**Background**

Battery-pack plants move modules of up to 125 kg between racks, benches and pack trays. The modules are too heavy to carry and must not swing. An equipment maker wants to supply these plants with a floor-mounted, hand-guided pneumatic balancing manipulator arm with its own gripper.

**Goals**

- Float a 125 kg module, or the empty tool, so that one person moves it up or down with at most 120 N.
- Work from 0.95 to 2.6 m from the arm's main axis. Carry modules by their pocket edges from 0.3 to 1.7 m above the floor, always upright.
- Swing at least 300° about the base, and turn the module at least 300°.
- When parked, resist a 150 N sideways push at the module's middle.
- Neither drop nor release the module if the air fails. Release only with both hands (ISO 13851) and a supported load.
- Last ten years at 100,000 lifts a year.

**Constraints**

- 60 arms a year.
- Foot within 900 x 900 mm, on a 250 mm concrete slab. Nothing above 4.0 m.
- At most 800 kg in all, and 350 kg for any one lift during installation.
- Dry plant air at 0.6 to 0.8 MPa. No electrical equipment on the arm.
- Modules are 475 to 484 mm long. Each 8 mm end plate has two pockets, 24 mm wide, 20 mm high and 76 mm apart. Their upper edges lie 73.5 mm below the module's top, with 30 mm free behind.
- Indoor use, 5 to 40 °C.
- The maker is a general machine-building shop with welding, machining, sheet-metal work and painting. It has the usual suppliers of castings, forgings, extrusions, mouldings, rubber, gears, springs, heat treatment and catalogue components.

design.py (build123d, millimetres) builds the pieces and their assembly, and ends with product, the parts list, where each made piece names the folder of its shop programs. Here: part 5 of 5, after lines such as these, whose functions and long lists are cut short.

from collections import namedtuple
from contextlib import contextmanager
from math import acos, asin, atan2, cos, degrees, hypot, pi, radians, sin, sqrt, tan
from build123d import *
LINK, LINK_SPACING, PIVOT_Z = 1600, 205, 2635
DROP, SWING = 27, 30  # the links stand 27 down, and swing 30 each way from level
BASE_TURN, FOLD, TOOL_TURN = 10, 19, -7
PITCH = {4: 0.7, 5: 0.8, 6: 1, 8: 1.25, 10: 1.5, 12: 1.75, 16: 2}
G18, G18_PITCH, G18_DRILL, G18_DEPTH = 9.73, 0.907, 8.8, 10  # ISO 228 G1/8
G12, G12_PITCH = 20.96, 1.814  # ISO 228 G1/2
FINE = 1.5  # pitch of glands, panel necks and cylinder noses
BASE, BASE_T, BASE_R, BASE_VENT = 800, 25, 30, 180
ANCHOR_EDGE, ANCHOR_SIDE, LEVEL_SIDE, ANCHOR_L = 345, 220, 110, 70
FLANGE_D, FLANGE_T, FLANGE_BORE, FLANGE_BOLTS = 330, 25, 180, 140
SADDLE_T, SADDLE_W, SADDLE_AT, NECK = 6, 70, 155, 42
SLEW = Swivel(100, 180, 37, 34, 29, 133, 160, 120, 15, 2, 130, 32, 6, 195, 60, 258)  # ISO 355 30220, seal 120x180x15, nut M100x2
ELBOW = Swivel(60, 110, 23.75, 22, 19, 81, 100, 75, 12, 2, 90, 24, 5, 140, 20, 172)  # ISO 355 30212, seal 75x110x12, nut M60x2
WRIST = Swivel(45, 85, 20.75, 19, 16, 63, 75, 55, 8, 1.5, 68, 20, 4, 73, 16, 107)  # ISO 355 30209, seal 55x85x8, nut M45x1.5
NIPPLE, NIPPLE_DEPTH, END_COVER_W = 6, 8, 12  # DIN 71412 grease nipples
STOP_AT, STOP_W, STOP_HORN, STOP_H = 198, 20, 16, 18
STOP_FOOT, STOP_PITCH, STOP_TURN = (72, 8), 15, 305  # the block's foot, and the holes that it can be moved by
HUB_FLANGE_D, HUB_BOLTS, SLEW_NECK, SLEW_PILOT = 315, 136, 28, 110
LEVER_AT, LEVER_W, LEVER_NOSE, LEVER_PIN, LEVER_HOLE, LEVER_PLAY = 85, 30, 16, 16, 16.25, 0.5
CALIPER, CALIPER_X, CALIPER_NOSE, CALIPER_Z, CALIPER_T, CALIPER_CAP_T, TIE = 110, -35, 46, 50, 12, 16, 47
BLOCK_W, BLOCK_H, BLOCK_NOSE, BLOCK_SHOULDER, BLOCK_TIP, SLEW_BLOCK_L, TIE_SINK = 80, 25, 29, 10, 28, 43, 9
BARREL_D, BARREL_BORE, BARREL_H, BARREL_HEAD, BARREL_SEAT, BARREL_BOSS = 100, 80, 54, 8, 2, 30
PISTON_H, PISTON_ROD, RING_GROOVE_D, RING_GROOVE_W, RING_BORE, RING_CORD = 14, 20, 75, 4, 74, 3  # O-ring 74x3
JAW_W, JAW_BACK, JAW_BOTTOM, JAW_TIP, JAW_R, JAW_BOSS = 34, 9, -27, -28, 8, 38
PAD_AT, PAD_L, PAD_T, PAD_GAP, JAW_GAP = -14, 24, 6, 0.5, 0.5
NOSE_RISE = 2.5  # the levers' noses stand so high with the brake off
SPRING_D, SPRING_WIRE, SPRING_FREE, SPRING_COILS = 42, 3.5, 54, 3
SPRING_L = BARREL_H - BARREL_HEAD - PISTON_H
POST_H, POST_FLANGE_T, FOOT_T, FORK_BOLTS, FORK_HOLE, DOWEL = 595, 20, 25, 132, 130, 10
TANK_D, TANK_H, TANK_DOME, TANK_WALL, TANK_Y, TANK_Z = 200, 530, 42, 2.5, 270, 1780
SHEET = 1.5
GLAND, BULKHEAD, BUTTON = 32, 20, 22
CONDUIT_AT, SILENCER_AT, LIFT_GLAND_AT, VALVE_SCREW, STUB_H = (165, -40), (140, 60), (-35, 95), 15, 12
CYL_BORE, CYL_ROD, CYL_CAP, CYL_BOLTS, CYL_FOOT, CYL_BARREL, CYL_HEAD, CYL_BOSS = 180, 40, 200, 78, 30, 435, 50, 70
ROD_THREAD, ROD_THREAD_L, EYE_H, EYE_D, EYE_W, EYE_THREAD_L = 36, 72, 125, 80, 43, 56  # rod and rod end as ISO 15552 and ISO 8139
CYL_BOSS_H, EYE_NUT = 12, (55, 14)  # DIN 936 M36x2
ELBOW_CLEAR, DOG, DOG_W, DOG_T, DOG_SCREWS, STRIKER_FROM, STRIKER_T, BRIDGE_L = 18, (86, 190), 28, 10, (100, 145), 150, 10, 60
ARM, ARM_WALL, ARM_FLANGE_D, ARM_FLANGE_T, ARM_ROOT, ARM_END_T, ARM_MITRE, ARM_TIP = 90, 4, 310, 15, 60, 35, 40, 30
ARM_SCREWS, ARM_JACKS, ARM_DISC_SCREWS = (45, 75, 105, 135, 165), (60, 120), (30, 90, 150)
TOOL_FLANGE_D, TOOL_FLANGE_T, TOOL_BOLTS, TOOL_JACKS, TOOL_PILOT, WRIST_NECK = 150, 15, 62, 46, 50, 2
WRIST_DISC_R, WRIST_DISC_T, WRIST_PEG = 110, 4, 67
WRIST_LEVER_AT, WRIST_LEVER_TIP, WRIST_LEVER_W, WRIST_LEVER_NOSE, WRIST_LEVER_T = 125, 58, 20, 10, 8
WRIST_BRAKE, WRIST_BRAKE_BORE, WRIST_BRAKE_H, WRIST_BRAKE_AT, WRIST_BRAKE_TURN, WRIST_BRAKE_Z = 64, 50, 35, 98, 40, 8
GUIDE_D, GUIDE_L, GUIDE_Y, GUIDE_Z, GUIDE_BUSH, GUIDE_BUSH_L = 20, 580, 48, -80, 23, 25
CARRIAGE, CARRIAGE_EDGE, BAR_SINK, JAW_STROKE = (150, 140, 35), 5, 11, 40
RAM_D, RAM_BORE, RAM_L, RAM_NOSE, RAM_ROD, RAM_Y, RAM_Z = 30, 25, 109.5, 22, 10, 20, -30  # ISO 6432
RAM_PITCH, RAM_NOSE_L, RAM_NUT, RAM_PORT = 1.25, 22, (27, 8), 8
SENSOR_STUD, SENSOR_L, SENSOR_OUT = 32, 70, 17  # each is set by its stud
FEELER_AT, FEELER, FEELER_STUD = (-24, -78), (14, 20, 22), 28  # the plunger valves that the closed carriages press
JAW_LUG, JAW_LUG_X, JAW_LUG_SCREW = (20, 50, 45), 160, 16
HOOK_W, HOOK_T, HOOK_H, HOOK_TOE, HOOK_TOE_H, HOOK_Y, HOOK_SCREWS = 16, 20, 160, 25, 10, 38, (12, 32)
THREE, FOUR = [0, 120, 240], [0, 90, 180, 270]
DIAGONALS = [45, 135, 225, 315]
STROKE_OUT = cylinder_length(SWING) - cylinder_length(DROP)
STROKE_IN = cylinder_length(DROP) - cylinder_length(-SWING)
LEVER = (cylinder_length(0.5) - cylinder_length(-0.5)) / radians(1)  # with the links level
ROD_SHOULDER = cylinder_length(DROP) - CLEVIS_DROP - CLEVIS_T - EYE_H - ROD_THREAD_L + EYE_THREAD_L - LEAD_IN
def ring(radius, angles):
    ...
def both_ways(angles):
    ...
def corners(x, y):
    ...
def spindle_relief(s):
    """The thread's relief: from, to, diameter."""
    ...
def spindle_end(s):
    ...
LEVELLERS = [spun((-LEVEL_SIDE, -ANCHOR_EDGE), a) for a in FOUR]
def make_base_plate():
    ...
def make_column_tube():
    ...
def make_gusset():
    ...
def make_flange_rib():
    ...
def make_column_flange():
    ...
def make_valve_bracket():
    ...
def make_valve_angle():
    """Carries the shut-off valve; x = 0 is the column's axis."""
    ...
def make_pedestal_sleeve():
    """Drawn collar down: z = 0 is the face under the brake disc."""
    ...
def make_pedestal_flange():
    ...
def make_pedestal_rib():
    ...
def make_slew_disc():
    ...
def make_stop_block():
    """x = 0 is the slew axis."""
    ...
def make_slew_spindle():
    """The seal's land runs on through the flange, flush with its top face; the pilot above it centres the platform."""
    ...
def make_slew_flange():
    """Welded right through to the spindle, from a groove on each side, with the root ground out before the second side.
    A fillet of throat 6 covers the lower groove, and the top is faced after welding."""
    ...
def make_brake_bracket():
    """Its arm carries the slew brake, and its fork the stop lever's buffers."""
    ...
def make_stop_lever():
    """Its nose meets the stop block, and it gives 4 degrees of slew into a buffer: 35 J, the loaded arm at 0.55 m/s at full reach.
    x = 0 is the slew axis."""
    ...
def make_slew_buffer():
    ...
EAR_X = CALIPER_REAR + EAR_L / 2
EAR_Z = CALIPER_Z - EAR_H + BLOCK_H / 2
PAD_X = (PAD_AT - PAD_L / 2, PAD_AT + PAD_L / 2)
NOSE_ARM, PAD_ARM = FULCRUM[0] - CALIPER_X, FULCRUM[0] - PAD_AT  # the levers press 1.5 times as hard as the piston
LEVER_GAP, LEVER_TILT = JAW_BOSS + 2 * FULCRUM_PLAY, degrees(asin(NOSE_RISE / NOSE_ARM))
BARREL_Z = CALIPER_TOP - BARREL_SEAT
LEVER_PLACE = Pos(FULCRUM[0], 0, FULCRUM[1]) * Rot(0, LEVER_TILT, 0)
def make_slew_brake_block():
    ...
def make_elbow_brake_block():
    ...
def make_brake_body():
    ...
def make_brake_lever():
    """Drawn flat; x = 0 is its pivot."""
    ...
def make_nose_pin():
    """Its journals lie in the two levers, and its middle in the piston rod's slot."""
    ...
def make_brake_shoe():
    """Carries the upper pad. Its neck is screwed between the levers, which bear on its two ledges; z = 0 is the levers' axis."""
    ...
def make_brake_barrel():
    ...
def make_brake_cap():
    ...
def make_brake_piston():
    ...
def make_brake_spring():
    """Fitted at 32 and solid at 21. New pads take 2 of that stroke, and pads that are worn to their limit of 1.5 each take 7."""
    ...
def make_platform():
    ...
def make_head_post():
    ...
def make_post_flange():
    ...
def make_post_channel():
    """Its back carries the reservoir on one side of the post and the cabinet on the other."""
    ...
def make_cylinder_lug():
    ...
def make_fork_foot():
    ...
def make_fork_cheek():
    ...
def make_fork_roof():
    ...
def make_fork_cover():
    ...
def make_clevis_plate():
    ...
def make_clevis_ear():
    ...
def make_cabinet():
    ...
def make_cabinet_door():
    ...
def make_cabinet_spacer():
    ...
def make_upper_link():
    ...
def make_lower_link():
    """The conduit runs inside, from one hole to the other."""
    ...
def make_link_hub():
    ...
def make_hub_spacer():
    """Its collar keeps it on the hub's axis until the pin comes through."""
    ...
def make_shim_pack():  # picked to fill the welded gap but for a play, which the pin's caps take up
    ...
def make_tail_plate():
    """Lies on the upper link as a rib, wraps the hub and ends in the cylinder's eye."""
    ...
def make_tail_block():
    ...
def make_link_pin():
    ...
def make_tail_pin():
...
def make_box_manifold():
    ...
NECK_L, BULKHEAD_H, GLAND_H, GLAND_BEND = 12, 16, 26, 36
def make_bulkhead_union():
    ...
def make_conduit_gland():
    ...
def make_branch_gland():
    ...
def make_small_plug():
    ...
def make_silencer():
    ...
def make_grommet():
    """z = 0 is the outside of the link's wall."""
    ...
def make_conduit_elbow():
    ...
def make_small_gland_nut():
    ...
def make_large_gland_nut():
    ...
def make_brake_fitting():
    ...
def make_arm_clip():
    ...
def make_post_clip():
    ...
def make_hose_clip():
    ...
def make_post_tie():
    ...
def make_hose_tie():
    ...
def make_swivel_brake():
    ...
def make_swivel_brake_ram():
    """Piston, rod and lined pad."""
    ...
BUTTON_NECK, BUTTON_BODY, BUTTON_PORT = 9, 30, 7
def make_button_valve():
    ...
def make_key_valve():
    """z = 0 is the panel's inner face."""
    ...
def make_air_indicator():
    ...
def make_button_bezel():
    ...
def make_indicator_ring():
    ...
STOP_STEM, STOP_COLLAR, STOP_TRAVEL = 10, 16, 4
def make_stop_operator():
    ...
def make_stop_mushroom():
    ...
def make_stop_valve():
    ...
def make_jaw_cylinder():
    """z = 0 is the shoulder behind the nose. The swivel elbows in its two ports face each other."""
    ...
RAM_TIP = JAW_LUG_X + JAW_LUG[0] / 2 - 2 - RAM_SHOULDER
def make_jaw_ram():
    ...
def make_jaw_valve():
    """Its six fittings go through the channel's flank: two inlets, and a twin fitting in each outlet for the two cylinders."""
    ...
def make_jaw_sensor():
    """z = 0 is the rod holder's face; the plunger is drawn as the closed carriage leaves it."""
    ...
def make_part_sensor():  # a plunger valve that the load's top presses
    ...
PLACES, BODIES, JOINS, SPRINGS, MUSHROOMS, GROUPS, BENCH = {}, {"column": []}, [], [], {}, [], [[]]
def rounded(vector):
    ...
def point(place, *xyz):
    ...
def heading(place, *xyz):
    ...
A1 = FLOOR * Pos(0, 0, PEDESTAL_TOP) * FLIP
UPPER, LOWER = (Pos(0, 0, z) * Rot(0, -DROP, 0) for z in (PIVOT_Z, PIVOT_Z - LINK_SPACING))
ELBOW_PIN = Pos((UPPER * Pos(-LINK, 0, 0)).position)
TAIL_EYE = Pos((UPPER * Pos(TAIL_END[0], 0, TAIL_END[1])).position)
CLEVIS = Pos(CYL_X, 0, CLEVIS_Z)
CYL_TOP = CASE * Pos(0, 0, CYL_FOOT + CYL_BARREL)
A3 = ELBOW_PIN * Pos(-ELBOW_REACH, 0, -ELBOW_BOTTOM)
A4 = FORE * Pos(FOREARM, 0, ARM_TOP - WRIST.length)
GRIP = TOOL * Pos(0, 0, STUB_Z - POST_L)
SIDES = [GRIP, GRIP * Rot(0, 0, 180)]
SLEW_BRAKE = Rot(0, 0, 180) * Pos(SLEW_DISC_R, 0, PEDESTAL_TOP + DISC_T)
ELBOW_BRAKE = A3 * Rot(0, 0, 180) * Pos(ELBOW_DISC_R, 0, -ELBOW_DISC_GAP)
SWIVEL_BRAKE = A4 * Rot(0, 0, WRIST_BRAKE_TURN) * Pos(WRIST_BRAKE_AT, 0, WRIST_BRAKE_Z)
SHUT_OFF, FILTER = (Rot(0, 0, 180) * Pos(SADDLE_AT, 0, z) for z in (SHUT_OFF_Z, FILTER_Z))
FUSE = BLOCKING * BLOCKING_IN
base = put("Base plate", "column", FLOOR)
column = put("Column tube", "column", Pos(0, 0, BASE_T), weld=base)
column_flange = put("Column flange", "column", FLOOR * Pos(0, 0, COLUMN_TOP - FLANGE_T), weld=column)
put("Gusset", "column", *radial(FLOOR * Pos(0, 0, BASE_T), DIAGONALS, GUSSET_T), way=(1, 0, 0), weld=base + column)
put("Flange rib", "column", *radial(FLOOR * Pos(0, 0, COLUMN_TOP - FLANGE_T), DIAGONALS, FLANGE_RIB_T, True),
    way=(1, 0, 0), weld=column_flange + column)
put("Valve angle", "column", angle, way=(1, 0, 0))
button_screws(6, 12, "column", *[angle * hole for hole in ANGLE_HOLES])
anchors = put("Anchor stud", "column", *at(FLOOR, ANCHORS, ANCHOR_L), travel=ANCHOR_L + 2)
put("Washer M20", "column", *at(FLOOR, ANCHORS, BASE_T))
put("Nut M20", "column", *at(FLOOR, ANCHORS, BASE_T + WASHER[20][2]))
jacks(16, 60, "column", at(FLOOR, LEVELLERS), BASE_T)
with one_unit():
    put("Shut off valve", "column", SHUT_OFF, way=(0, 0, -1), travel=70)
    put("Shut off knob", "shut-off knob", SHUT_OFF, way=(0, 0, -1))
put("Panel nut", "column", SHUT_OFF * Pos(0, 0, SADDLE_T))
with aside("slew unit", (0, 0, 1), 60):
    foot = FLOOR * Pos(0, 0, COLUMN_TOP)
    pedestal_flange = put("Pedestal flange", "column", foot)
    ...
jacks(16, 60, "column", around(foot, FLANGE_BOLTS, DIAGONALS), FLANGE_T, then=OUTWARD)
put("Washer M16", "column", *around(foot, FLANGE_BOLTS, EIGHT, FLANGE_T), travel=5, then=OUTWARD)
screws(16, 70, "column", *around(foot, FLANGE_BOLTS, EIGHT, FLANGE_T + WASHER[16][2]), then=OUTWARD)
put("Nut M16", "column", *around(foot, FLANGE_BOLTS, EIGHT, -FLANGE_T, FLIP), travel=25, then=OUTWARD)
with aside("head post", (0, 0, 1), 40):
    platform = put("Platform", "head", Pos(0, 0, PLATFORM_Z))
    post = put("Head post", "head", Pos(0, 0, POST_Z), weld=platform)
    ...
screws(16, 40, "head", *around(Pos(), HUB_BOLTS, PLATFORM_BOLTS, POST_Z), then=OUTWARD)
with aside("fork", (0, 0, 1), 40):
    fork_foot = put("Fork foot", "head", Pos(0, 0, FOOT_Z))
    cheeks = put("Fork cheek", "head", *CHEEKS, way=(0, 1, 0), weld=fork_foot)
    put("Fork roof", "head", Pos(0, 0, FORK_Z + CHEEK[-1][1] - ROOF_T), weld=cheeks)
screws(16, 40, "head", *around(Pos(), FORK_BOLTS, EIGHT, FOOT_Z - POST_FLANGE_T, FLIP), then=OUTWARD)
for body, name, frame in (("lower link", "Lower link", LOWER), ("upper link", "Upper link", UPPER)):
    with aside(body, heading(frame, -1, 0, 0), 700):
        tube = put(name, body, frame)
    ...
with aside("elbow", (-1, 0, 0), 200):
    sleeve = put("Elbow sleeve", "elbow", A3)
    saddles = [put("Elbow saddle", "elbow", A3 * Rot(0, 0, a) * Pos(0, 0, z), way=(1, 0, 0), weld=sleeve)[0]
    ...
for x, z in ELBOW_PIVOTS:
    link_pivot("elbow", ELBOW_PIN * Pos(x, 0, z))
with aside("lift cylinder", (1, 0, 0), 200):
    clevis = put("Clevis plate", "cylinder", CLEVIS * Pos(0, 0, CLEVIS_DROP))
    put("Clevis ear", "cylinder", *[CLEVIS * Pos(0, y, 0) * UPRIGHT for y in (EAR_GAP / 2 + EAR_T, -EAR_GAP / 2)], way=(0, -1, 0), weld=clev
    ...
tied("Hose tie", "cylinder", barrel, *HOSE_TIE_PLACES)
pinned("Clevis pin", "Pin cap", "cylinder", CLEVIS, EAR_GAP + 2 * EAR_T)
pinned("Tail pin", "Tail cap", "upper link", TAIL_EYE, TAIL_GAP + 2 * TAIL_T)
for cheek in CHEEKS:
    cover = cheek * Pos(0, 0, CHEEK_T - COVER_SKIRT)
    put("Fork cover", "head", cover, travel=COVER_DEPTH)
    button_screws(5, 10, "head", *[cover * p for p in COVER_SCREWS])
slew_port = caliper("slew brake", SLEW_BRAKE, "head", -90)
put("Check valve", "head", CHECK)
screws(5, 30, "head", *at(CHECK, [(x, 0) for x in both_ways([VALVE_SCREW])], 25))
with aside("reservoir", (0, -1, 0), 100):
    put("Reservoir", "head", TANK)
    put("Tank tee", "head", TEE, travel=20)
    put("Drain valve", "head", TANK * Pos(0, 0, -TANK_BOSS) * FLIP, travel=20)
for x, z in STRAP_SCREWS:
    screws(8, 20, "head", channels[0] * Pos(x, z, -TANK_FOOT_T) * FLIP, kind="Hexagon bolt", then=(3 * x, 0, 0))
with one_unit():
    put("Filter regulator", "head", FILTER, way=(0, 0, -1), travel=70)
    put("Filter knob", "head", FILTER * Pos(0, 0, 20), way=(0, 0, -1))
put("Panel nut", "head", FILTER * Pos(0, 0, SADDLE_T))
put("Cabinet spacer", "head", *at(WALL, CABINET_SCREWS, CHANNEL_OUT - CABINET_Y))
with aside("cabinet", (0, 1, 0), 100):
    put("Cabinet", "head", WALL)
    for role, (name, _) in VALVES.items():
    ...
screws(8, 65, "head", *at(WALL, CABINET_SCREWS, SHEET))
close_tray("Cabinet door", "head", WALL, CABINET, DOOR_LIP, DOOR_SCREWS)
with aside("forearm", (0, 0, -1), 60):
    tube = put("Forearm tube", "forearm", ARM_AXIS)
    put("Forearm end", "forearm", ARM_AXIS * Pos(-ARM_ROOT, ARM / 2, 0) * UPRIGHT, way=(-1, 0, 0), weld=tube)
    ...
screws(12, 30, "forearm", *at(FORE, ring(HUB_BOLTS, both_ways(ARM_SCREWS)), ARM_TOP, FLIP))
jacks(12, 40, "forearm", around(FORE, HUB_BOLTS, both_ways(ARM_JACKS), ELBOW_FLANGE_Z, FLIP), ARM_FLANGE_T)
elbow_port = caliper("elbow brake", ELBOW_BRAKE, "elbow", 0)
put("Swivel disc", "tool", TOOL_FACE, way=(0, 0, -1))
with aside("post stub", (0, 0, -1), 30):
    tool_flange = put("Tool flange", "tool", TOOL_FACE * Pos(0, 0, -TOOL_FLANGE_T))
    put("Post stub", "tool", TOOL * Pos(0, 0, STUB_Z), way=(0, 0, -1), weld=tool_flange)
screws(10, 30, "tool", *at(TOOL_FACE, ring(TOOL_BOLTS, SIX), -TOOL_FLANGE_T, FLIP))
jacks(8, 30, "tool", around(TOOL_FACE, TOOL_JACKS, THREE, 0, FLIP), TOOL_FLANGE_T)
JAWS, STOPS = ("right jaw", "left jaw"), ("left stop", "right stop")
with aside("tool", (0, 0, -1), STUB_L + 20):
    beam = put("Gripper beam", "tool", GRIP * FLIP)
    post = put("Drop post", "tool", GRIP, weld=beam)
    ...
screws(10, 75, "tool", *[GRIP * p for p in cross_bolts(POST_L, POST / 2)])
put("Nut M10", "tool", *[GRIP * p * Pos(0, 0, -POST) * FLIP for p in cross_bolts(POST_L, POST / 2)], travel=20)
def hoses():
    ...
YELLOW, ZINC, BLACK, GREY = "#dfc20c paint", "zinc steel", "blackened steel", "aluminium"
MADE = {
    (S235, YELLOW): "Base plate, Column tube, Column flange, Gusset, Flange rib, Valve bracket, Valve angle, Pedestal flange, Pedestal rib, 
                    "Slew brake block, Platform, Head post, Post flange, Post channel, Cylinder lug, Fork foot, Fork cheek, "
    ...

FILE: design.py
STANDARD = {"Screw": "ISO4762", "Button screw": "ISO7380", "Set screw": "ISO4026", "Hexagon bolt": "ISO4017", "Countersunk screw": "ISO10642",
            "Nut": "ISO4032", "Thin nut": "ISO4035", "Washer": "ISO7089"}


def thread(male, d, pitch, start, end):
    return {"male": male, "d": d, "pitch": pitch, "from": list(start), "to": list(end)}


def bought(name, material, finish, grams, *threads):
    return {"bought": name, "material": material, "finish": finish, "grams": grams, **({"threads": list(threads)} if threads else {})}


def valve(name, grams):
    return bought(name, "aluminium", "#c9cbc6 paint", grams, *[thread(False, 5, PITCH[5], (x, 0, 0), (x, 0, 12)) for x in both_ways([VALVE_SCREW])])


def fitting(name, d, grams, material="PA6", finish="black plastic"):
    return bought(name, material, finish, grams, thread(True, d, FINE, (0, 0, 0), (0, 0, -NECK_L)))


def ring_of(name, d, height, grams, material="brass", finish="nickel"):
    return bought(name, material, finish, grams, thread(False, d, FINE, (0, 0, 0), (0, 0, height)))


def swivel_set(name, s, code, cone_g, cup_g, seal_g, nut_g):
    unit = f"tapered roller bearing {code} {s.bore}x{s.outer}x{s.width}"
    return {f"{name} cone": bought(unit, "steel", "steel", cone_g), f"{name} cup": bought(unit, "steel", "steel", cup_g),
            f"{name} seal": bought(f"radial shaft seal {s.seal_d}x{s.outer}x{s.seal_w} NBR", "rubber NBR", "black rubber", seal_g),
            f"{name} locknut": bought(f"precision locknut M{s.bore}x{s.pitch}, locked by four M{s.lock} screws in its face",
                                      "steel", BLACK, nut_g, thread(False, s.bore, s.pitch, (0, 0, 0), (0, 0, s.nut_w)))}


def pieces():
    cylinder = "pneumatic tie-rod cylinder, low friction (starts at 0.005 MPa), bore 180, rod 40, stroke 400, end cushions of 45 J, 1 MPa"
    ram, brake = "pneumatic cylinder ISO 6432, bore 25, stroke 40, extended rod", "pneumatic brake cylinder, bore 50, spring return, with a lined pad"
    regulator, shut_off = "filter regulator G1/2, 40 micron, 0.85 MPa, with gauge", "shut-off and exhaust valve G1/2"
    ball = "double-row ball bearing 4208-2RS 40x80x23, static rating 32 kN"
    operator, neck = "latching mushroom operator 40, 22 panel, twist to release", thread(True, NECK, FINE, (0, 0, 0), (0, 0, 20))
    g12_stud, short_stud = (thread(True, G12, G12_PITCH, (0, 0, 0), (0, 0, -length)) for length in (12, 10))
    listed = {name: {"folder": name.lower().replace(" ", "_"), "material": material, "finish": finish}
              for (material, finish), names in MADE.items() for name in names.split(", ")}
    for name in PLACES:
        kind, _, size = name.rpartition(" ")
        if kind in STANDARD and size[0] == "M":
            plated = size in ("M20", "M4x8", "M6x70", "M8x25") or kind == "Hexagon bolt"
            listed[name] = {"bought": f"{STANDARD[kind]} {size}", "finish": ZINC if plated else BLACK}
    for name, s in (("Slew", SLEW), ("Elbow", ELBOW), ("Swivel", WRIST)):
        listed[f"{name} spindle"]["threads"] = [thread(True, s.bore, s.pitch, (0, 0, spindle_relief(s)[1]), (0, 0, spindle_end(s)))]
    for name, size, points, depth in (("Base plate", 16, LEVELLERS, BASE_T), ("Pedestal flange", 16, ring(FLANGE_BOLTS, DIAGONALS), FLANGE_T),
                                      ("Forearm flange", 12, ring(HUB_BOLTS, both_ways(ARM_JACKS)), ARM_FLANGE_T),
                                      ("Tool flange", 8, ring(TOOL_JACKS, THREE), TOOL_FLANGE_T)):
        listed[name]["threads"] = [thread(False, size, PITCH[size], (x, y, 0), (x, y, depth)) for x, y in points]
    listed["Jaw lug"]["threads"] = [thread(False, RAM_ROD, RAM_PITCH, *[(x, RAM_Y, LUG_RAM_Z) for x in both_ways([JAW_LUG[0] / 2])])]
    return {
        **listed,
        **swivel_set("Slew", SLEW, 30220, 2500, 1200, 310, 1300),
        **swivel_set("Elbow", ELBOW, 30212, 610, 290, 120, 620),
        **swivel_set("Swivel", WRIST, 30209, 320, 160, 50, 300),
        "Anchor stud": {"bought": f"ROD M20x{ANCHOR_L}", "finish": ZINC, "hosted": True},
        "Dowel": {"bought": f"ISO2338 {DOWEL}x40"},
        "Tapping screw": {"bought": "TAPPING 4.2x9.5"},
        "Piston ring": {"bought": f"ORING {RING_BORE}x{RING_CORD}"},
        "Rod nut": {"bought": f"ISO4035 M{RAM_ROD}x{RAM_PITCH}"},
        "Weld nut": bought("weld nut DIN 929 M8", "steel", YELLOW, 5, thread(False, 8, PITCH[8], (0, 0, 0), (0, 0, 6.5))),
        "Hinge screw": bought("shoulder screw ISO 7379 12x16, M10", "steel", BLACK, 38, thread(True, 10, PITCH[10], (0, 0, 0), (0, 0, -16))),
        "Fulcrum screw": bought("low-head shoulder screw 10x8.5, M8", "steel", ZINC, 15, thread(True, 8, PITCH[8], (0, 0, 0), (0, 0, -11))),
        "Lever screw": bought("low-head shoulder screw 16x12.5, M12", "steel", BLACK, 58, thread(True, 12, PITCH[12], (0, 0, 0), (0, 0, -18))),
        "Swivel lever screw": bought("low-head shoulder screw 10x8.5, M8", "steel", BLACK, 14, thread(True, 8, PITCH[8], (0, 0, 0), (0, 0, -7))),
        "Eye nut": bought("thin nut DIN 936 M36x2", "steel", ZINC, 150, thread(False, ROD_THREAD, 2, (0, 0, 0), (0, 0, EYE_NUT[1]))),
        "Nose nut": ring_of("cylinder nose nut M22x1.5", RAM_NOSE, RAM_NUT[1], 16, "steel", ZINC),
        "Grease nipple": bought("grease nipple DIN 71412 M6", "steel", ZINC, 3, thread(True, NIPPLE, PITCH[NIPPLE], (0, 0, 0), (0, 0, -5.5))),
        "End cover": bought("bore end cover 180x12 NBR", "rubber NBR", "black rubber", 260),
        "Shim pack": bought("support ring and shims DIN 988 40x50, 3 thick in all", "steel", "steel", 16),
        "Ball bearing inner": bought(ball, "steel", "steel", 150), "Ball bearing outer": bought(ball, "steel", "steel", 350),
        "Clevis bush": bought("wrapped bronze bush 30x34x25", "bronze", "bronze", 42),
        "Guide bush": bought("PTFE-lined wrapped bush 20x23x25", "bronze", "bronze", 19),
        "Brake pad": bought(f"bonded brake lining {PAD_L}x{JAW_W}x{PAD_T}", "bakelite", "#3a332e plastic", 10),
        "Brake fitting": bought("push-in elbow G1/8 for 8 tube", "brass", "black plastic", 20, thread(True, G18, G18_PITCH, (0, 0, 0), (0, 0, -7))),
        "Cylinder foot": bought(cylinder, "aluminium", "#25272b paint", 3100,
                                thread(False, G12, G12_PITCH, point(IDLE_PORT, 0, 0, 0), point(IDLE_PORT, 0, 0, -14)),
                                *[thread(False, 16, 2, (*p, 0), (*p, 24)) for p in corners(CYL_BOLTS, CYL_BOLTS)]),
        "Cylinder barrel": bought(cylinder, "aluminium", GREY, 6300),
        "Cylinder head": bought(cylinder, "aluminium", "#25272b paint", 4600,
                                *[thread(False, G12, G12_PITCH, point(port, 0, 0, 0), point(port, 0, 0, -14)) for port in CYL_PORTS],
                                *[thread(False, 16, 2, (*p, CYL_HEAD), (*p, CYL_HEAD - 24)) for p in corners(CYL_BOLTS, CYL_BOLTS)]),
        "Cylinder rod": bought(cylinder, "steel", "chrome", 8000,
                               thread(True, ROD_THREAD, 2, (0, 0, ROD_SHOULDER), (0, 0, ROD_SHOULDER + ROD_THREAD_L))),
        "Rod eye": bought("rod end ISO 8139 M36x2, bore 35", "steel", ZINC, 2000, thread(False, ROD_THREAD, 2, (0, 0, 0), (0, 0, EYE_THREAD_L))),
        "Reservoir": bought("air receiver 15 litres, 1 MPa, G1/2", "steel", YELLOW, 8500,
                            *[thread(False, G12, G12_PITCH, (0, 0, a), (0, 0, b)) for a, b in ((-TANK_BOSS, 0), (TANK_H + TANK_BOSS, TANK_H))]),
        "Tank tee": bought("push-in tee G1/2 for 12 tube, with relief valve 0.9 MPa", "brass", "nickel", 160, g12_stud),
        "Drain valve": bought("lockable drain and exhaust cock G1/2", "brass", "brass", 70, g12_stud),
        "Filter regulator": bought(regulator, "aluminium", "#a9aca4 paint", 750, neck),
        "Filter knob": bought(regulator, "acetal", "#4a5048 plastic", 25),
        "Shut off valve": bought(shut_off, "aluminium", "#b9b8a8 paint", 380, neck),
        "Shut off knob": bought(shut_off, "acetal", "#b3231c plastic", 30),
        "Panel nut": ring_of("panel nut M42x1.5", NECK, 8, 20, "aluminium", GREY),
        "Check valve": bought("check valve for 12 tube, with a sensing port at its inlet", "aluminium", YELLOW, 110),
        "Precision regulator": valve("precision regulator G1/4, 0.01 to 0.8 MPa, with gauge", 380),
        "Pilot valve": valve("air-piloted 3/2 valve G1/8, spring return, any porting", 160),
        "Run valve": valve("air-piloted 5/2 valve G1/8, spring return, with silencers", 200),
        "Memory valve": valve("double air-piloted 5/2 valve G1/8, with throttling silencers", 220),
        "Supply valve": valve("adjustable pressure-sensing 3/2 valve, normally closed, 0.2 to 0.8 MPa", 160),
        "Shuttle valve": valve("shuttle valve (OR element) M5", 30),
        "Two pressure valve": valve("two-pressure valve (AND element) M5", 30),
        "Unload valve": valve("air-piloted 3/2 valve M5, normally open (NOT element)", 30),
        "Two hand valve": valve("two-hand control valve ISO 13851 type IIIA, two inputs and one output", 120),
        "Signal tee": valve("tee block for 3 tube", 20), "Jaw tee": valve("reducing tee block for 4 and 3 tube", 20),
        "Run tee": valve("reducing tee block for 6 and 4 tube", 25),
        "Key valve": bought("key-operated 3/2 air valve for 8 tube, normally open, 22 panel", "zinc", "chrome", 140,
                            thread(True, BUTTON, FINE, (0, 0, 0), (0, 0, BUTTON_NECK))),
        "Air relay": valve("pilot-operated relieving regulator G1/2, with a piped exhaust", 750),
        "Descent throttle": valve("needle throttle valve G3/8, with a lock nut", 140),
        "Blocking valve": bought("air-piloted 2/2 poppet valve G1/2, normally closed, tight both ways, with a metered hand bleed",
                                 "aluminium", "#34363a paint", 220, g12_stud,
                                 thread(False, G12, G12_PITCH, point(BLOCKING_IN, 0, 0, 0), point(BLOCKING_IN, 0, 0, -11))),
        "Flow fuse": bought("air fuse G1/2, shuts at 1300 l/min", "aluminium", GREY, 80, short_stud),
        "Idle silencer": bought("exhaust throttle with silencer G1/2", "aluminium", GREY, 90, short_stud),
        "Weight valve": bought("adjustable pressure-sensing 3/2 valve, normally open, 0.2 to 0.8 MPa, on a G1/2 nipple",
                               "aluminium", "#34363a paint", 240, g12_stud),
        "Manifold": valve("air manifold, eight ports", 420),
        "Brake manifold": valve("air manifold, four ports", 110),
        "Box manifold": valve("miniature air manifold, five ports", 50),
        "Bulkhead union": fitting("bulkhead tube gland M20x1.5", BULKHEAD, 25),
        "Conduit gland": fitting("conduit gland M32x1.5", GLAND, 25),
        "Branch gland": fitting("conduit gland M20x1.5", BULKHEAD, 12),
        "Conduit elbow": fitting("conduit elbow M32x1.5", GLAND, 45),
        "Small plug": fitting("blanking plug M20x1.5", BULKHEAD, 6),
        "Silencer": fitting("bulkhead silencer M20x1.5", BULKHEAD, 70, "brass", "nickel"),
        "Small gland nut": ring_of("gland nut M20x1.5", BULKHEAD, 5, 8), "Large gland nut": ring_of("gland nut M32x1.5", GLAND, 6, 20),
        "Grommet": bought("open grommet for a 50 hole", "rubber EPDM", "black rubber", 8),
        "Arm clip": bought("conduit clip 28", "PA6", "black plastic", 25), "Post clip": bought("conduit clip 22", "PA6", "black plastic", 20),
        "Hose clip": bought("tube clip 12", "PA6", "black plastic", 12),
        "Post tie": {**bought("cable tie 4.8x300", "PA6", "black plastic", 2), "flexible": True},
        "Hose tie": {**bought("cable tie 4.8x120", "PA6", "black plastic", 1), "flexible": True},
        "Swivel brake": bought(brake, "aluminium", "#34363a paint", 330,
                               *[thread(False, 5, PITCH[5], (*p, WRIST_BRAKE_H), (*p, WRIST_BRAKE_H - 12)) for p in WRIST_BRAKE_SCREWS]),
        "Swivel brake ram": bought(brake, "steel", BLACK, 150),
        "Button valve": bought("push-button 3/2 air valve, normally closed, 22 panel", "zinc", "chrome", 70,
                               thread(True, BUTTON, FINE, (0, 0, 0), (0, 0, BUTTON_NECK))),
        "Air indicator": bought("air indicator, 22 panel, with a push-in tee", "acetal", "#2c3a2c plastic", 25,
                                thread(True, BUTTON, FINE, (0, 0, 0), (0, 0, BUTTON_NECK - 2))),
        "Button bezel": ring_of("button bezel M22x1.5", BUTTON, 10, 15, "zinc", "chrome"),
        "Indicator ring": ring_of("indicator ring M22x1.5", BUTTON, 4, 2, "acetal", "#c9b322 plastic"),
        "Stop operator": fitting(operator, BUTTON, 25, "zinc", "chrome"), "Stop mushroom": bought(operator, "acetal", "#d8392b plastic", 20),
        "Stop valve": bought("3/2 air valve, normally open, for a 22 operator", "zinc", "#34363a paint", 60,
                             thread(False, BUTTON, FINE, (0, 0, 0), (0, 0, SHEET - NECK_L - 0.5))),
        "Jaw valve": bought("double pilot-operated check valve G1/8, with a hand release", "aluminium", YELLOW, 280),
        "Jaw cylinder": bought(ram, "aluminium", GREY, 210, thread(True, RAM_NOSE, FINE, (0, 0, 0), (0, 0, RAM_NOSE_L))),
        "Jaw ram": bought(ram, "steel", "chrome", 100, thread(True, RAM_ROD, RAM_PITCH, (0, 0, RAM_TIP - 36), (0, 0, RAM_TIP))),
        "Jaw sensor": bought("plunger 3/2 air valve, normally closed, stud M8, switches at 1.5", "zinc", "#34363a paint", 40,
                             thread(True, 8, PITCH[8], (0, 0, 0), (0, 0, -FEELER_STUD))),
        "Part sensor": bought("plunger 3/2 air valve with overtravel, normally closed, stud M12, switches at 3, travel 15",
                              "zinc", "#34363a paint", 100, thread(True, 12, PITCH[12], (0, 0, 0), (0, 0, -SENSOR_STUD))),
    }


# ================================================================ motion
UP, ACROSS = [0, 0, 1], [0, 1, 0]
PAYLOAD, SUPPLY, MOST_AIR = 125, 0.6, 0.8  # kg, MPa, MPa
LIFT_AREA, JAW_AREA = pi / 4 * (CYL_BORE ** 2 - CYL_ROD ** 2), pi / 4 * (RAM_BORE ** 2 - RAM_ROD ** 2)
BRAKE_AREA, WRIST_BRAKE_AREA = pi / 4 * BARREL_BORE ** 2, pi / 4 * WRIST_BRAKE_BORE ** 2
SPRING_FORCE = 81500 * SPRING_WIRE ** 4 / (8 * (SPRING_D - SPRING_WIRE) ** 3 * SPRING_COILS) * (SPRING_FREE - SPRING_L)
SLEW_CLEAR = degrees(atan2(STOP_HORN / 2, STOP_AT - STOP_W / 2) + asin(LEVER_NOSE / 2 / hypot(STOP_HORN / 2, STOP_AT - STOP_W / 2)))
SLEW_RANGE = [STOP_TURN + BASE_TURN - 450 + SLEW_CLEAR, STOP_TURN + BASE_TURN - 90 - SLEW_CLEAR]
ELBOW_RANGE = [ELBOW_CLEAR - FOLD, 360 - ELBOW_CLEAR - FOLD]
WRIST_CLEAR = degrees(asin((WRIST_LEVER_NOSE + CAP_HEAD[8][0]) / 2 / WRIST_PEG))
WRIST_RANGE = [WRIST_CLEAR - 180 - TOOL_TURN, 180 - WRIST_CLEAR - TOOL_TURN]
LIFT_RANGE = [DROP - SWING, DROP + SWING]
FLOAT = round(degrees(JAW_GAP / (PAD_X[1] - EAR_X)), 2)  # a caliper swings up by this, until its lower pad meets the disc
BRAKE_STROKE = NOSE_RISE - NOSE_ARM * sin(radians(FLOAT))
CALIPERS = {"slew brake": ("head", SLEW_BRAKE, "Slew disc-1"), "elbow brake": ("elbow", ELBOW_BRAKE, "Elbow disc-1")}


def joint(name, kind, on, moves, frame, axis, span=None, **more):
    return {"name": name, "type": kind, "on": on, "moves": moves, "at": point(frame, 0, 0, 0), "axis": axis,
            **({"range": [round(v, 2) for v in span]} if span else {}), **more}


def air(inlet, outlet, bore, **valve_at):
    return {"of": "air", "bar": 10 * SUPPLY, "in": rounded(inlet.position), "out": rounded(outlet.position), "bore": bore, **valve_at}


def drive(name, by, force, speed, **more):
    """`force` is what the joint gets from a pressure."""
    return {"joint": name, "by": by, "rated": int(force(SUPPLY)), "peak": int(force(MOST_AIR)), "speed": speed, **more}


def copies(piece, name):
    return [place * piece for place in PLACES[name]]


if __name__ == "__main__":
    assembly = Compound(children=[
        *copies(make_base_plate(), "Base plate"),  # Base plate
        *copies(make_column_tube(), "Column tube"),  # Column tube
        *copies(make_column_flange(), "Column flange"),  # Column flange
        *copies(make_gusset(), "Gusset"),  # Gusset
        *copies(make_flange_rib(), "Flange rib"),  # Flange rib
        *copies(make_valve_angle(), "Valve angle"),  # Valve angle

        *copies(make_button_screw(6, 12), "Button screw M6x12"),  # Button screw M6x12
        *copies(make_stud(20, ANCHOR_L), "Anchor stud"),  # Anchor stud
        *copies(make_washer(20), "Washer M20"),  # Washer M20
        *copies(make_nut(20), "Nut M20"),  # Nut M20
        *copies(make_nut(16), "Nut M16"),  # Nut M16
        *copies(make_screw(16, 60), "Screw M16x60"),  # Screw M16x60
        *copies(make_shut_off_valve(), "Shut off valve"),  # Shut off valve
        *copies(make_shut_off_knob(), "Shut off knob"),  # Shut off knob
        *copies(make_panel_nut(), "Panel nut"),  # Panel nut
        *copies(make_pedestal_flange(), "Pedestal flange"),  # Pedestal flange
        *copies(make_pedestal_sleeve(), "Pedestal sleeve"),  # Pedestal sleeve
        *copies(make_pedestal_rib(), "Pedestal rib"),  # Pedestal rib
        *copies(make_cup(SLEW), "Slew cup"),  # Slew cup
        *copies(make_cone(SLEW), "Slew cone"),  # Slew cone
        *copies(make_seal(SLEW), "Slew seal"),  # Slew seal
        *copies(make_slew_disc(), "Slew disc"),  # Slew disc
        *copies(make_button_screw(6, 16), "Button screw M6x16"),  # Button screw M6x16
        *copies(make_stop_block(), "Stop block"),  # Stop block
        *copies(make_washer(8), "Washer M8"),  # Washer M8
        *copies(make_screw(8, 16), "Screw M8x16"),  # Screw M8x16
        *copies(make_slew_spindle(), "Slew spindle"),  # Slew spindle
        *copies(make_slew_flange(), "Slew flange"),  # Slew flange
        *copies(make_brake_bracket(), "Brake bracket"),  # Brake bracket
        *copies(make_slew_brake_block(), "Slew brake block"),  # Slew brake block
        *copies(make_set_screw(6, 25), "Set screw M6x25"),  # Set screw M6x25
        *copies(make_slew_buffer(), "Slew buffer"),  # Slew buffer
        *copies(make_stop_lever(), "Stop lever"),  # Stop lever
        *copies(make_lever_screw(), "Lever screw"),  # Lever screw
        *copies(make_locknut(SLEW), "Slew locknut"),  # Slew locknut
        *copies(make_grease_nipple(), "Grease nipple"),  # Grease nipple
        *copies(make_end_cover(), "End cover"),  # End cover
        *copies(make_washer(16), "Washer M16"),  # Washer M16
        *copies(make_screw(16, 70), "Screw M16x70"),  # Screw M16x70
        *copies(make_platform(), "Platform"),  # Platform
        *copies(make_head_post(), "Head post"),  # Head post
        *copies(make_post_flange(), "Post flange"),  # Post flange
        *copies(make_cylinder_lug(), "Cylinder lug"),  # Cylinder lug
        *copies(make_post_channel(), "Post channel"),  # Post channel
        *copies(make_weld_nut(), "Weld nut"),  # Weld nut
        *copies(make_valve_bracket(), "Valve bracket"),  # Valve bracket
        *copies(make_clevis_bush(), "Clevis bush"),  # Clevis bush
        *copies(make_dowel(), "Dowel"),  # Dowel
        *copies(make_screw(16, 40), "Screw M16x40"),  # Screw M16x40
        *copies(make_fork_foot(), "Fork foot"),  # Fork foot
        *copies(make_fork_cheek(), "Fork cheek"),  # Fork cheek
        *copies(make_fork_roof(), "Fork roof"),  # Fork roof
        *copies(make_lower_link(), "Lower link"),  # Lower link
        *copies(make_link_hub(), "Link hub"),  # Link hub
        *copies(make_grommet(), "Grommet"),  # Grommet
        *copies(make_ball_bearing_outer(), "Ball bearing outer"),  # Ball bearing outer
        *copies(make_ball_bearing_inner(), "Ball bearing inner"),  # Ball bearing inner
        *copies(make_shim_pack(), "Shim pack"),  # Shim pack
        *copies(make_hub_spacer(), "Hub spacer"),  # Hub spacer
        *copies(make_link_pin(), "Link pin"),  # Link pin
        *copies(make_pin_cap(), "Pin cap"),  # Pin cap
        *copies(make_screw(12, 25), "Screw M12x25"),  # Screw M12x25
        *copies(make_upper_link(), "Upper link"),  # Upper link
        *copies(make_tail_plate(), "Tail plate"),  # Tail plate
        *copies(make_tail_block(), "Tail block"),  # Tail block
        *copies(make_screw(10, 30), "Screw M10x30"),  # Screw M10x30
        *copies(make_hose_clip(), "Hose clip"),  # Hose clip
        *copies(make_button_screw(4, 8), "Button screw M4x8"),  # Button screw M4x8
        *copies(make_elbow_sleeve(), "Elbow sleeve"),  # Elbow sleeve
        *copies(make_elbow_saddle(), "Elbow saddle"),  # Elbow saddle
        *copies(make_elbow_front(), "Elbow front"),  # Elbow front
        *copies(make_elbow_cheek(), "Elbow cheek"),  # Elbow cheek
        *copies(make_elbow_brake_block(), "Elbow brake block"),  # Elbow brake block
        *copies(make_elbow_bridge(), "Elbow bridge"),  # Elbow bridge
        *copies(make_elbow_striker(), "Elbow striker"),  # Elbow striker
        *copies(make_elbow_buffer(), "Elbow buffer"),  # Elbow buffer
        *copies(make_cup(ELBOW), "Elbow cup"),  # Elbow cup
        *copies(make_cone(ELBOW), "Elbow cone"),  # Elbow cone
        *copies(make_seal(ELBOW), "Elbow seal"),  # Elbow seal
        *copies(make_elbow_spindle(), "Elbow spindle"),  # Elbow spindle
        *copies(make_elbow_flange(), "Elbow flange"),  # Elbow flange
        *copies(make_elbow_disc(), "Elbow disc"),  # Elbow disc
        *copies(make_button_screw(8, 20), "Button screw M8x20"),  # Button screw M8x20
        *copies(make_elbow_dog(), "Elbow dog"),  # Elbow dog
        *copies(make_countersunk_screw(10, 30), "Countersunk screw M10x30"),  # Countersunk screw M10x30
        *copies(make_locknut(ELBOW), "Elbow locknut"),  # Elbow locknut
        *copies(make_elbow_cap(), "Elbow cap"),  # Elbow cap
        *copies(make_screw(6, 30), "Screw M6x30"),  # Screw M6x30
        *copies(make_clevis_plate(), "Clevis plate"),  # Clevis plate
        *copies(make_clevis_ear(), "Clevis ear"),  # Clevis ear
        *copies(make_cylinder_foot(), "Cylinder foot"),  # Cylinder foot
        *copies(make_cylinder_barrel(), "Cylinder barrel"),  # Cylinder barrel
        *copies(make_cylinder_head(), "Cylinder head"),  # Cylinder head
        *copies(make_cylinder_rod(), "Cylinder rod"),  # Cylinder rod
        *copies(make_screw(16, 35), "Screw M16x35"),  # Screw M16x35
        *copies(make_blocking_valve(), "Blocking valve"),  # Blocking valve
        *copies(make_flow_fuse(), "Flow fuse"),  # Flow fuse
        *copies(make_weight_valve(), "Weight valve"),  # Weight valve
        *copies(make_idle_silencer(), "Idle silencer"),  # Idle silencer
        *copies(make_eye_nut(), "Eye nut"),  # Eye nut
        *copies(make_rod_eye(), "Rod eye"),  # Rod eye
        *copies(make_hose_tie(), "Hose tie"),  # Hose tie
        *copies(make_clevis_pin(), "Clevis pin"),  # Clevis pin
        *copies(make_tail_pin(), "Tail pin"),  # Tail pin
        *copies(make_tail_cap(), "Tail cap"),  # Tail cap
        *copies(make_fork_cover(), "Fork cover"),  # Fork cover
        *copies(make_button_screw(5, 10), "Button screw M5x10"),  # Button screw M5x10
        *copies(make_brake_body(), "Brake body"),  # Brake body
        *copies(make_brake_pad(), "Brake pad"),  # Brake pad
        *copies(make_brake_spring(), "Brake spring"),  # Brake spring
        *copies(make_brake_piston(), "Brake piston"),  # Brake piston
        *copies(make_piston_ring(), "Piston ring"),  # Piston ring
        *copies(make_brake_barrel(), "Brake barrel"),  # Brake barrel
        *copies(make_brake_cap(), "Brake cap"),  # Brake cap
        *copies(make_screw(6, 70), "Screw M6x70"),  # Screw M6x70
        *copies(make_brake_fitting(), "Brake fitting"),  # Brake fitting
        *copies(make_brake_shoe(), "Brake shoe"),  # Brake shoe
        *copies(make_brake_lever(), "Brake lever"),  # Brake lever
        *copies(make_button_screw(8, 25), "Button screw M8x25"),  # Button screw M8x25
        *copies(make_fulcrum_screw(), "Fulcrum screw"),  # Fulcrum screw
        *copies(make_nose_pin(), "Nose pin"),  # Nose pin
        *copies(make_hinge_screw(), "Hinge screw"),  # Hinge screw
        *copies(make_check_valve(), "Check valve"),  # Check valve
        *copies(make_screw(5, 30), "Screw M5x30"),  # Screw M5x30
        *copies(make_reservoir(), "Reservoir"),  # Reservoir
        *copies(make_tank_tee(), "Tank tee"),  # Tank tee
        *copies(make_drain_valve(), "Drain valve"),  # Drain valve
        *copies(make_hexagon_bolt(8, 20), "Hexagon bolt M8x20"),  # Hexagon bolt M8x20
        *copies(make_filter_regulator(), "Filter regulator"),  # Filter regulator
        *copies(make_filter_knob(), "Filter knob"),  # Filter knob
        *copies(make_cabinet_spacer(), "Cabinet spacer"),  # Cabinet spacer
        *copies(make_cabinet(), "Cabinet"),  # Cabinet
        *copies(make_precision_regulator(), "Precision regulator"),  # Precision regulator
        *copies(make_pilot_valve(), "Pilot valve"),  # Pilot valve
        *copies(make_air_relay(), "Air relay"),  # Air relay
        *copies(make_descent_throttle(), "Descent throttle"),  # Descent throttle
        *copies(make_manifold(), "Manifold"),  # Manifold
        *copies(make_run_valve(), "Run valve"),  # Run valve
        *copies(make_supply_valve(), "Supply valve"),  # Supply valve
        *copies(make_run_tee(), "Run tee"),  # Run tee
        *copies(make_brake_manifold(), "Brake manifold"),  # Brake manifold
        *copies(make_memory_valve(), "Memory valve"),  # Memory valve
        *copies(make_signal_tee(), "Signal tee"),  # Signal tee
        *copies(make_unload_valve(), "Unload valve"),  # Unload valve
        *copies(make_two_pressure_valve(), "Two pressure valve"),  # Two pressure valve
        *copies(make_bulkhead_union(), "Bulkhead union"),  # Bulkhead union
        *copies(make_small_gland_nut(), "Small gland nut"),  # Small gland nut
        *copies(make_conduit_elbow(), "Conduit elbow"),  # Conduit elbow
        *copies(make_large_gland_nut(), "Large gland nut"),  # Large gland nut
        *copies(make_conduit_gland(), "Conduit gland"),  # Conduit gland
        *copies(make_silencer(), "Silencer"),  # Silencer
        *copies(make_key_valve(), "Key valve"),  # Key valve
        *copies(make_button_bezel(), "Button bezel"),  # Button bezel
        *copies(make_stop_operator(), "Stop operator"),  # Stop operator
        *copies(make_stop_mushroom(), "Stop mushroom"),  # Stop mushroom
        *copies(make_stop_valve(), "Stop valve"),  # Stop valve
        *copies(make_screw(8, 65), "Screw M8x65"),  # Screw M8x65
        *copies(make_cabinet_door(), "Cabinet door"),  # Cabinet door
        *copies(make_tapping_screw(), "Tapping screw"),  # Tapping screw
        *copies(make_forearm_tube(), "Forearm tube"),  # Forearm tube
        *copies(make_forearm_end(), "Forearm end"),  # Forearm end
        *copies(make_forearm_flange(), "Forearm flange"),  # Forearm flange
        *copies(make_forearm_rib(), "Forearm rib"),  # Forearm rib
        *copies(make_forearm_saddle(), "Forearm saddle"),  # Forearm saddle
        *copies(make_swivel_housing(), "Swivel housing"),  # Swivel housing
        *copies(make_swivel_stop(), "Swivel stop"),  # Swivel stop
        *copies(make_swivel_bracket(), "Swivel bracket"),  # Swivel bracket
        *copies(make_swivel_buffer(), "Swivel buffer"),  # Swivel buffer
        *copies(make_swivel_lever(), "Swivel lever"),  # Swivel lever
        *copies(make_swivel_lever_screw(), "Swivel lever screw"),  # Swivel lever screw
        *copies(make_swivel_brake(), "Swivel brake"),  # Swivel brake
        *copies(make_swivel_brake_ram(), "Swivel brake ram"),  # Swivel brake ram
        *copies(make_screw(5, 16), "Screw M5x16"),  # Screw M5x16
        *copies(make_cup(WRIST), "Swivel cup"),  # Swivel cup
        *copies(make_cone(WRIST), "Swivel cone"),  # Swivel cone
        *copies(make_seal(WRIST), "Swivel seal"),  # Swivel seal
        *copies(make_swivel_spindle(), "Swivel spindle"),  # Swivel spindle
        *copies(make_screw(8, 12), "Screw M8x12"),  # Screw M8x12
        *copies(make_locknut(WRIST), "Swivel locknut"),  # Swivel locknut
        *copies(make_swivel_cap(), "Swivel cap"),  # Swivel cap
        *copies(make_screw(4, 10), "Screw M4x10"),  # Screw M4x10
        *copies(make_swivel_lid(), "Swivel lid"),  # Swivel lid
        *copies(make_arm_clip(), "Arm clip"),  # Arm clip
        *copies(make_screw(12, 30), "Screw M12x30"),  # Screw M12x30
        *copies(make_nut(12), "Nut M12"),  # Nut M12
        *copies(make_screw(12, 40), "Screw M12x40"),  # Screw M12x40
        *copies(make_swivel_disc(), "Swivel disc"),  # Swivel disc
        *copies(make_tool_flange(), "Tool flange"),  # Tool flange
        *copies(make_post_stub(), "Post stub"),  # Post stub
        *copies(make_nut(8), "Nut M8"),  # Nut M8
        *copies(make_screw(8, 30), "Screw M8x30"),  # Screw M8x30
        *copies(make_gripper_beam(), "Gripper beam"),  # Gripper beam
        *copies(make_drop_post(), "Drop post"),  # Drop post
        *copies(make_post_socket(), "Post socket"),  # Post socket
        *copies(make_spine_tube(), "Spine tube"),  # Spine tube
        *copies(make_spine_cap(), "Spine cap"),  # Spine cap
        *copies(make_handle_plate(), "Handle plate"),  # Handle plate
        *copies(make_handle_bow(), "Handle bow"),  # Handle bow
        *copies(make_handle_stay(), "Handle stay"),  # Handle stay
        *copies(make_box_strap(), "Box strap"),  # Box strap
        *copies(make_post_clip(), "Post clip"),  # Post clip
        *copies(make_post_tie(), "Post tie"),  # Post tie
        *copies(make_button_box(), "Button box"),  # Button box
        *copies(make_valve_plate(), "Valve plate"),  # Valve plate
        *copies(make_countersunk_screw(5, 10), "Countersunk screw M5x10"),  # Countersunk screw M5x10
        *copies(make_button_screw(5, 12), "Button screw M5x12"),  # Button screw M5x12
        *copies(make_box_manifold(), "Box manifold"),  # Box manifold
        *copies(make_shuttle_valve(), "Shuttle valve"),  # Shuttle valve
        *copies(make_button_screw(5, 8), "Button screw M5x8"),  # Button screw M5x8
        *copies(make_branch_gland(), "Branch gland"),  # Branch gland
        *copies(make_small_plug(), "Small plug"),  # Small plug
        *copies(make_button_valve(), "Button valve"),  # Button valve
        *copies(make_air_indicator(), "Air indicator"),  # Air indicator
        *copies(make_indicator_ring(), "Indicator ring"),  # Indicator ring
        *copies(make_box_lid(), "Box lid"),  # Box lid
        *copies(make_jaw_tee(), "Jaw tee"),  # Jaw tee
        *copies(make_valve_box(), "Valve box"),  # Valve box
        *copies(make_two_hand_valve(), "Two hand valve"),  # Two hand valve
        *copies(make_valve_box_lid(), "Valve box lid"),  # Valve box lid
        *copies(make_guide_rod(), "Guide rod"),  # Guide rod
        *copies(make_rod_holder(), "Rod holder"),  # Rod holder
        *copies(make_jaw_cylinder(), "Jaw cylinder"),  # Jaw cylinder
        *copies(make_jaw_ram(), "Jaw ram"),  # Jaw ram
        *copies(make_nose_nut(), "Nose nut"),  # Nose nut
        *copies(make_jaw_sensor(), "Jaw sensor"),  # Jaw sensor
        *copies(make_thin_nut(8), "Thin nut M8"),  # Thin nut M8
        *copies(make_part_sensor(), "Part sensor"),  # Part sensor
        *copies(make_thin_nut(12), "Thin nut M12"),  # Thin nut M12
        *copies(make_set_screw(6, 8), "Set screw M6x8"),  # Set screw M6x8
        *copies(make_thin_nut(RAM_ROD), "Rod nut"),  # Rod nut
        *copies(make_jaw_lug(), "Jaw lug"),  # Jaw lug
        *copies(make_carriage(), "Carriage"),  # Carriage
        *copies(make_guide_bush(), "Guide bush"),  # Guide bush
        *copies(make_hook_bar(), "Hook bar"),  # Hook bar
        *copies(make_screw(10, 40), "Screw M10x40"),  # Screw M10x40
        *copies(make_hook(), "Hook"),  # Hook
        *copies(make_screw(6, 55), "Screw M6x55"),  # Screw M6x55
        *copies(make_rod_plate(), "Rod plate"),  # Rod plate
        *copies(make_button_screw(6, 20), "Button screw M6x20"),  # Button screw M6x20
        *copies(make_screw(8, 20), "Screw M8x20"),  # Screw M8x20
        *copies(make_jaw_valve(), "Jaw valve"),  # Jaw valve
        *copies(make_pad_bracket(), "Pad bracket"),  # Pad bracket
        *copies(make_bumper_pad(), "Bumper pad"),  # Bumper pad
        *copies(make_screw(5, 20), "Screw M5x20"),  # Screw M5x20
        *copies(make_nut(5), "Nut M5"),  # Nut M5
        *copies(make_screw(10, 75), "Screw M10x75"),  # Screw M10x75
        *copies(make_nut(10), "Nut M10"),  # Nut M10
    ])

    swing_stops = [("slew", SLEW_RANGE, [["Stop lever-1", "Stop block-1"]] * 2),
                   ("elbow", ELBOW_RANGE, [["Elbow dog-1", copy] for copy in buffers]),
                   ("swivel", WRIST_RANGE, [[*swivel_peg, "Swivel lever-1"]] * 2)]

    # Air: one supply, 0.6 to 0.8 MPa -> shut-off valve -> check valve -> filter regulator -> manifold, which the reservoir backs.
    #     There are no electrics, and each step below is a valve of its own.
    # Lift: empty regulator (0.30 MPa) or loaded regulator (0.50 MPa, set to the module that is handled) -> pilot valve -> relay ->
    #     flow fuse -> blocking valve -> the cylinder's rod side. At the handles the seals take 30 N, the 16 tube 20 N at 0.3 m/s, and the
    #     balance is within 30 N. The relay exhausts through the descent throttle, set to 12 mm2: the arm sinks at 0.4 m/s at most.
    # Run: supply -> mushroom and indicator of the right box, then of the left -> the cabinet's mushroom -> supply valve, which is open
    #     while the line ahead of the check valve has 0.52 MPa -> the run valve's pilot. Running, that valve opens the blocking valve and
    #     feeds the buttons (control air). A mushroom, a torn tube or a sinking supply drops it: the blocking valve shuts the lift, the
    #     buttons are dead, and the slew, elbow and swivel brakes get air from the reservoir. A mushroom also parks the arm.
    # Grip: either grip button -> shuttle valve -> memory valve to close -> jaw valve -> both jaw cylinders.
    # Load: close line -> jaw tee -> both jaw sensors (toes right home) -> both part sensors (a module lies under the pads; they switch
    #     at 3, a hanging module presses them 6.5 and a seated one 12.5) -> indicators -> unload valve -> pilot valve to 0.50 MPa.
    # Set down: one release button of each box, held -> shuttle valves -> two-hand valve -> signal tee -> unload valve, which vents the
    #     load signal. This waits for no sensor and no travel. With the module on its support, the cylinder falls to 0.30 MPa in 1 to 2 s.
    # Release: under 0.34 MPa (less than 25 kg on the hooks) the weight valve gives light; light and set down -> two-pressure valve ->
    #     memory valve to open. That vents the close line, so the load pressure stays off when the buttons are let go. The tool is
    #     balanced now: 80 N at most on the handles lay it on its pads, the lips leave the pockets' rims, and the jaws run open.
    #     Jaws that have closed on nothing get no load pressure, and open by the same two buttons at any height.
    # Set down in mid-air: the module sinks at the throttle's pace and its weight keeps the pressure up, so light doesn't come, and the
    #     lips stay behind the rims. When the buttons are let go it floats again.
    # Lost load: the part sensors drop the load signal, and the cylinder is back at 0.30 MPa in about 1 s; the idle silencer damps the rise.
    #     If the lift's own tube bursts, the flow fuse shuts. If the air fails, the jaw valve's checks keep the jaws shut.
    # For repairs: shut off the air, let the arm down to the cylinder's end by the blocking valve's bleed, turn the key valve, which vents
    #     the brakes, take its key, and lock the reservoir's cock open.
    product = {
        "name": "Pneumatic balancing manipulator, 125 kg",
        "yearly": 60,
        "pieces": pieces(),
        "bodies": BODIES,
        "joins": JOINS,
        "joints": [
            # slew, elbow and swivel are swung by hand, and held by their brakes when the arm is parked
            joint("slew", "hinge", "column", "head", A1, UP, SLEW_RANGE, holds_by="hand"),
            joint("lift", "hinge", "head", "upper link", UPPER, ACROSS, LIFT_RANGE),
            joint("lower pivot", "hinge", "head", "lower link", LOWER, ACROSS, LIFT_RANGE),
            joint("elbow pivot", "hinge", "upper link", "elbow", ELBOW_PIN, [0, -1, 0], LIFT_RANGE),
            joint("cylinder tilt", "hinge", "head", "cylinder", CLEVIS, ACROSS),
            joint("stroke", "slide", "cylinder", "piston rod", CYL_TOP, UP, [-STROKE_IN, STROKE_OUT]),
            joint("elbow", "hinge", "elbow", "forearm", A3, UP, ELBOW_RANGE, holds_by="hand"),
            joint("swivel", "hinge", "forearm", "tool", A4, UP, WRIST_RANGE, holds_by="hand"),
            *[joint(jaw, "slide", "tool", jaw, side * Pos(CARRIAGE_X, 0, GUIDE_Z), heading(side, -1, 0, 0), [0, JAW_STROKE])
              for jaw, side in zip(JAWS, SIDES)],
            *[joint(f"{name} float", "hinge", on, f"{name} caliper", frame * Pos(EAR_X, 0, EAR_Z), heading(frame, 0, -1, 0), [0, FLOAT])
              for name, (on, frame, _) in CALIPERS.items()],
            *[joint(f"{name} levers", "hinge", f"{name} caliper", f"{name} levers", frame * LEVER_PLACE, heading(frame, 0, -1, 0),
                    [0, LEVER_TILT - FLOAT], after={f"{name} float": FLOAT}) for name, (_, frame, _) in CALIPERS.items()],
            # the brakes' pistons go on by 5 as the pads wear; their ranges end where new pads touch
            *[joint(name, "slide", f"{name} caliper", f"{name} piston", frame * Pos(CALIPER_X, 0, BARREL_Z), [0, 0, -1], [0, BRAKE_STROKE],
                    after={f"{name} float": FLOAT}) for name, (_, frame, _) in CALIPERS.items()],
            joint("swivel brake", "slide", "forearm", "swivel brake piston", SWIVEL_BRAKE, [0, 0, -1], [0, PAD_GAP]),
            *[joint(stop, "slide", on, stop, place, heading(place, 0, 0, -1), [0, STOP_TRAVEL]) for stop, (on, place) in MUSHROOMS.items()],
            joint("shut-off", "hinge", "column", "shut-off knob", SHUT_OFF, UP, [0, 90]),
        ],
        "loops": [{"between": ["lower link", "elbow"], "at": point(ELBOW_PIN, 0, 0, -LINK_SPACING), "axis": ACROSS},
                  {"between": ["piston rod", "upper link"], "at": point(TAIL_EYE, 0, 0, 0), "axis": ACROSS},
                  *[{"between": [f"{name} piston", f"{name} levers"], "type": "slot", "at": point(frame * LEVER_PLACE, -NOSE_ARM, 0, 0),
                     "axis": heading(frame, 0, 1, 0), "along": heading(frame, 1, 0, 0)} for name, (_, frame, _) in CALIPERS.items()]],
        "stops": [*[{"joint": name, "at": round(end, 2), "between": pair} for name, span, pairs in swing_stops for end, pair in zip(span, pairs)],
                  *[{"joint": f"{name} float", "at": end, "between": pair} for k, (name, (*_, disc)) in enumerate(CALIPERS.items(), 1)
                    for end, pair in ((0, [f"Brake body-{k}", f"Set screw M6x{BLOCK_H}-{k}"]), (FLOAT, [f"Brake pad-{2 * k - 1}", disc]))],
                  {"joint": "lift", "at": LIFT_RANGE[0], "between": ["Cylinder rod-1", "Cylinder head-1"]},
                  {"joint": "lift", "at": LIFT_RANGE[1], "between": ["Cylinder rod-1", "Cylinder foot-1"]}],
        # The lift is rated with the links level, less 5% in hand, of which its seals take 1%; toward the ends its torque falls as the load's does.
        # Its brake is the blocking valve, which shuts the air in
        "drives": [drive("lift", ["Cylinder barrel-1", "Cylinder rod-1"], lambda p: 0.95 * p * LIFT_AREA * LEVER / 1000, 15, brake=True),
                   *[drive(jaw, [f"Jaw cylinder-{k}", f"Jaw ram-{k}"], lambda p: 0.9 * p * JAW_AREA, 40) for k, jaw in enumerate(JAWS, 1)],
                   *[drive(name, [f"Brake barrel-{k}", f"Brake piston-{k}"], lambda p: 0.95 * p * BRAKE_AREA - SPRING_FORCE, 5)
                     for k, name in enumerate(("slew brake", "elbow brake"), 1)],
                   drive("swivel brake", ["Swivel brake-1", "Swivel brake ram-1"], lambda p: 0.9 * p * WRIST_BRAKE_AREA, 5)],

        "tools": [{"on": "Gripper beam-1", "at": point(GRIP, 0, 0, GUIDE_Z - CARRIAGE[2] / 2 + HOOK_BOTTOM + HOOK_TOE_H), "payload_kg": PAYLOAD}],
        "springs": SPRINGS,
        "cables": hoses(),
        "order": GROUPS + BENCH[0],
        "show": [{"move": {jaw: JAW_STROKE for jaw in JAWS}, "seconds": 0.7},
                 {"move": {"lift": 42}, "seconds": 1.3},
                 {"move": {"slew": 70, "elbow": 130, "swivel": -80}, "seconds": 1.8},
                 {"move": {"lift": 14}, "seconds": 1},
                 {"move": {jaw: 0 for jaw in JAWS}, "seconds": 0.6},
                 {"move": {"lift": 0, "slew": 0, "elbow": 0, "swivel": 0}, "seconds": 1.8}],
        "carries": [{"on": hooks, "newtons": round(PAYLOAD * 9.81)}],
        "stands": False,
        "mounted": base + anchors,
        "spec": {"grams": 700000,
                 "mates": [["Swivel spindle-1", f"PCD {2 * TOOL_BOLTS}"], ["Brake barrel-1", "G1/8"]],
                 "loads": [{"in": copy, "bar": 10 * MOST_AIR} for copy in ("Brake barrel-1", "Brake barrel-2")],
                 "flows": [air(SHUT_OFF * Pos(0, 64, SHUT_OFF_PORT_Z), SHUT_OFF * SHUT_OFF_OUTLET * Pos(0, 0, STUB_H - 3),
                               8, open={"shut-off": 0}, shut={"shut-off": 90}),
                           air(FUSE * FUSE_MOUTH * Pos(0, 0, STUB_H - 3), CYL_TOP * Pos(CYL_PORTS[0].position.X, 60, -5), 11),
                           *[air(inlet * Pos(0, 0, STUB_H - 3), brake * Pos(CALIPER_X, 0, BARREL_Z + BARREL_H - BARREL_HEAD + 4), 4)
                             for inlet, brake in ((slew_port, SLEW_BRAKE), (elbow_port, ELBOW_BRAKE))]]},
    }
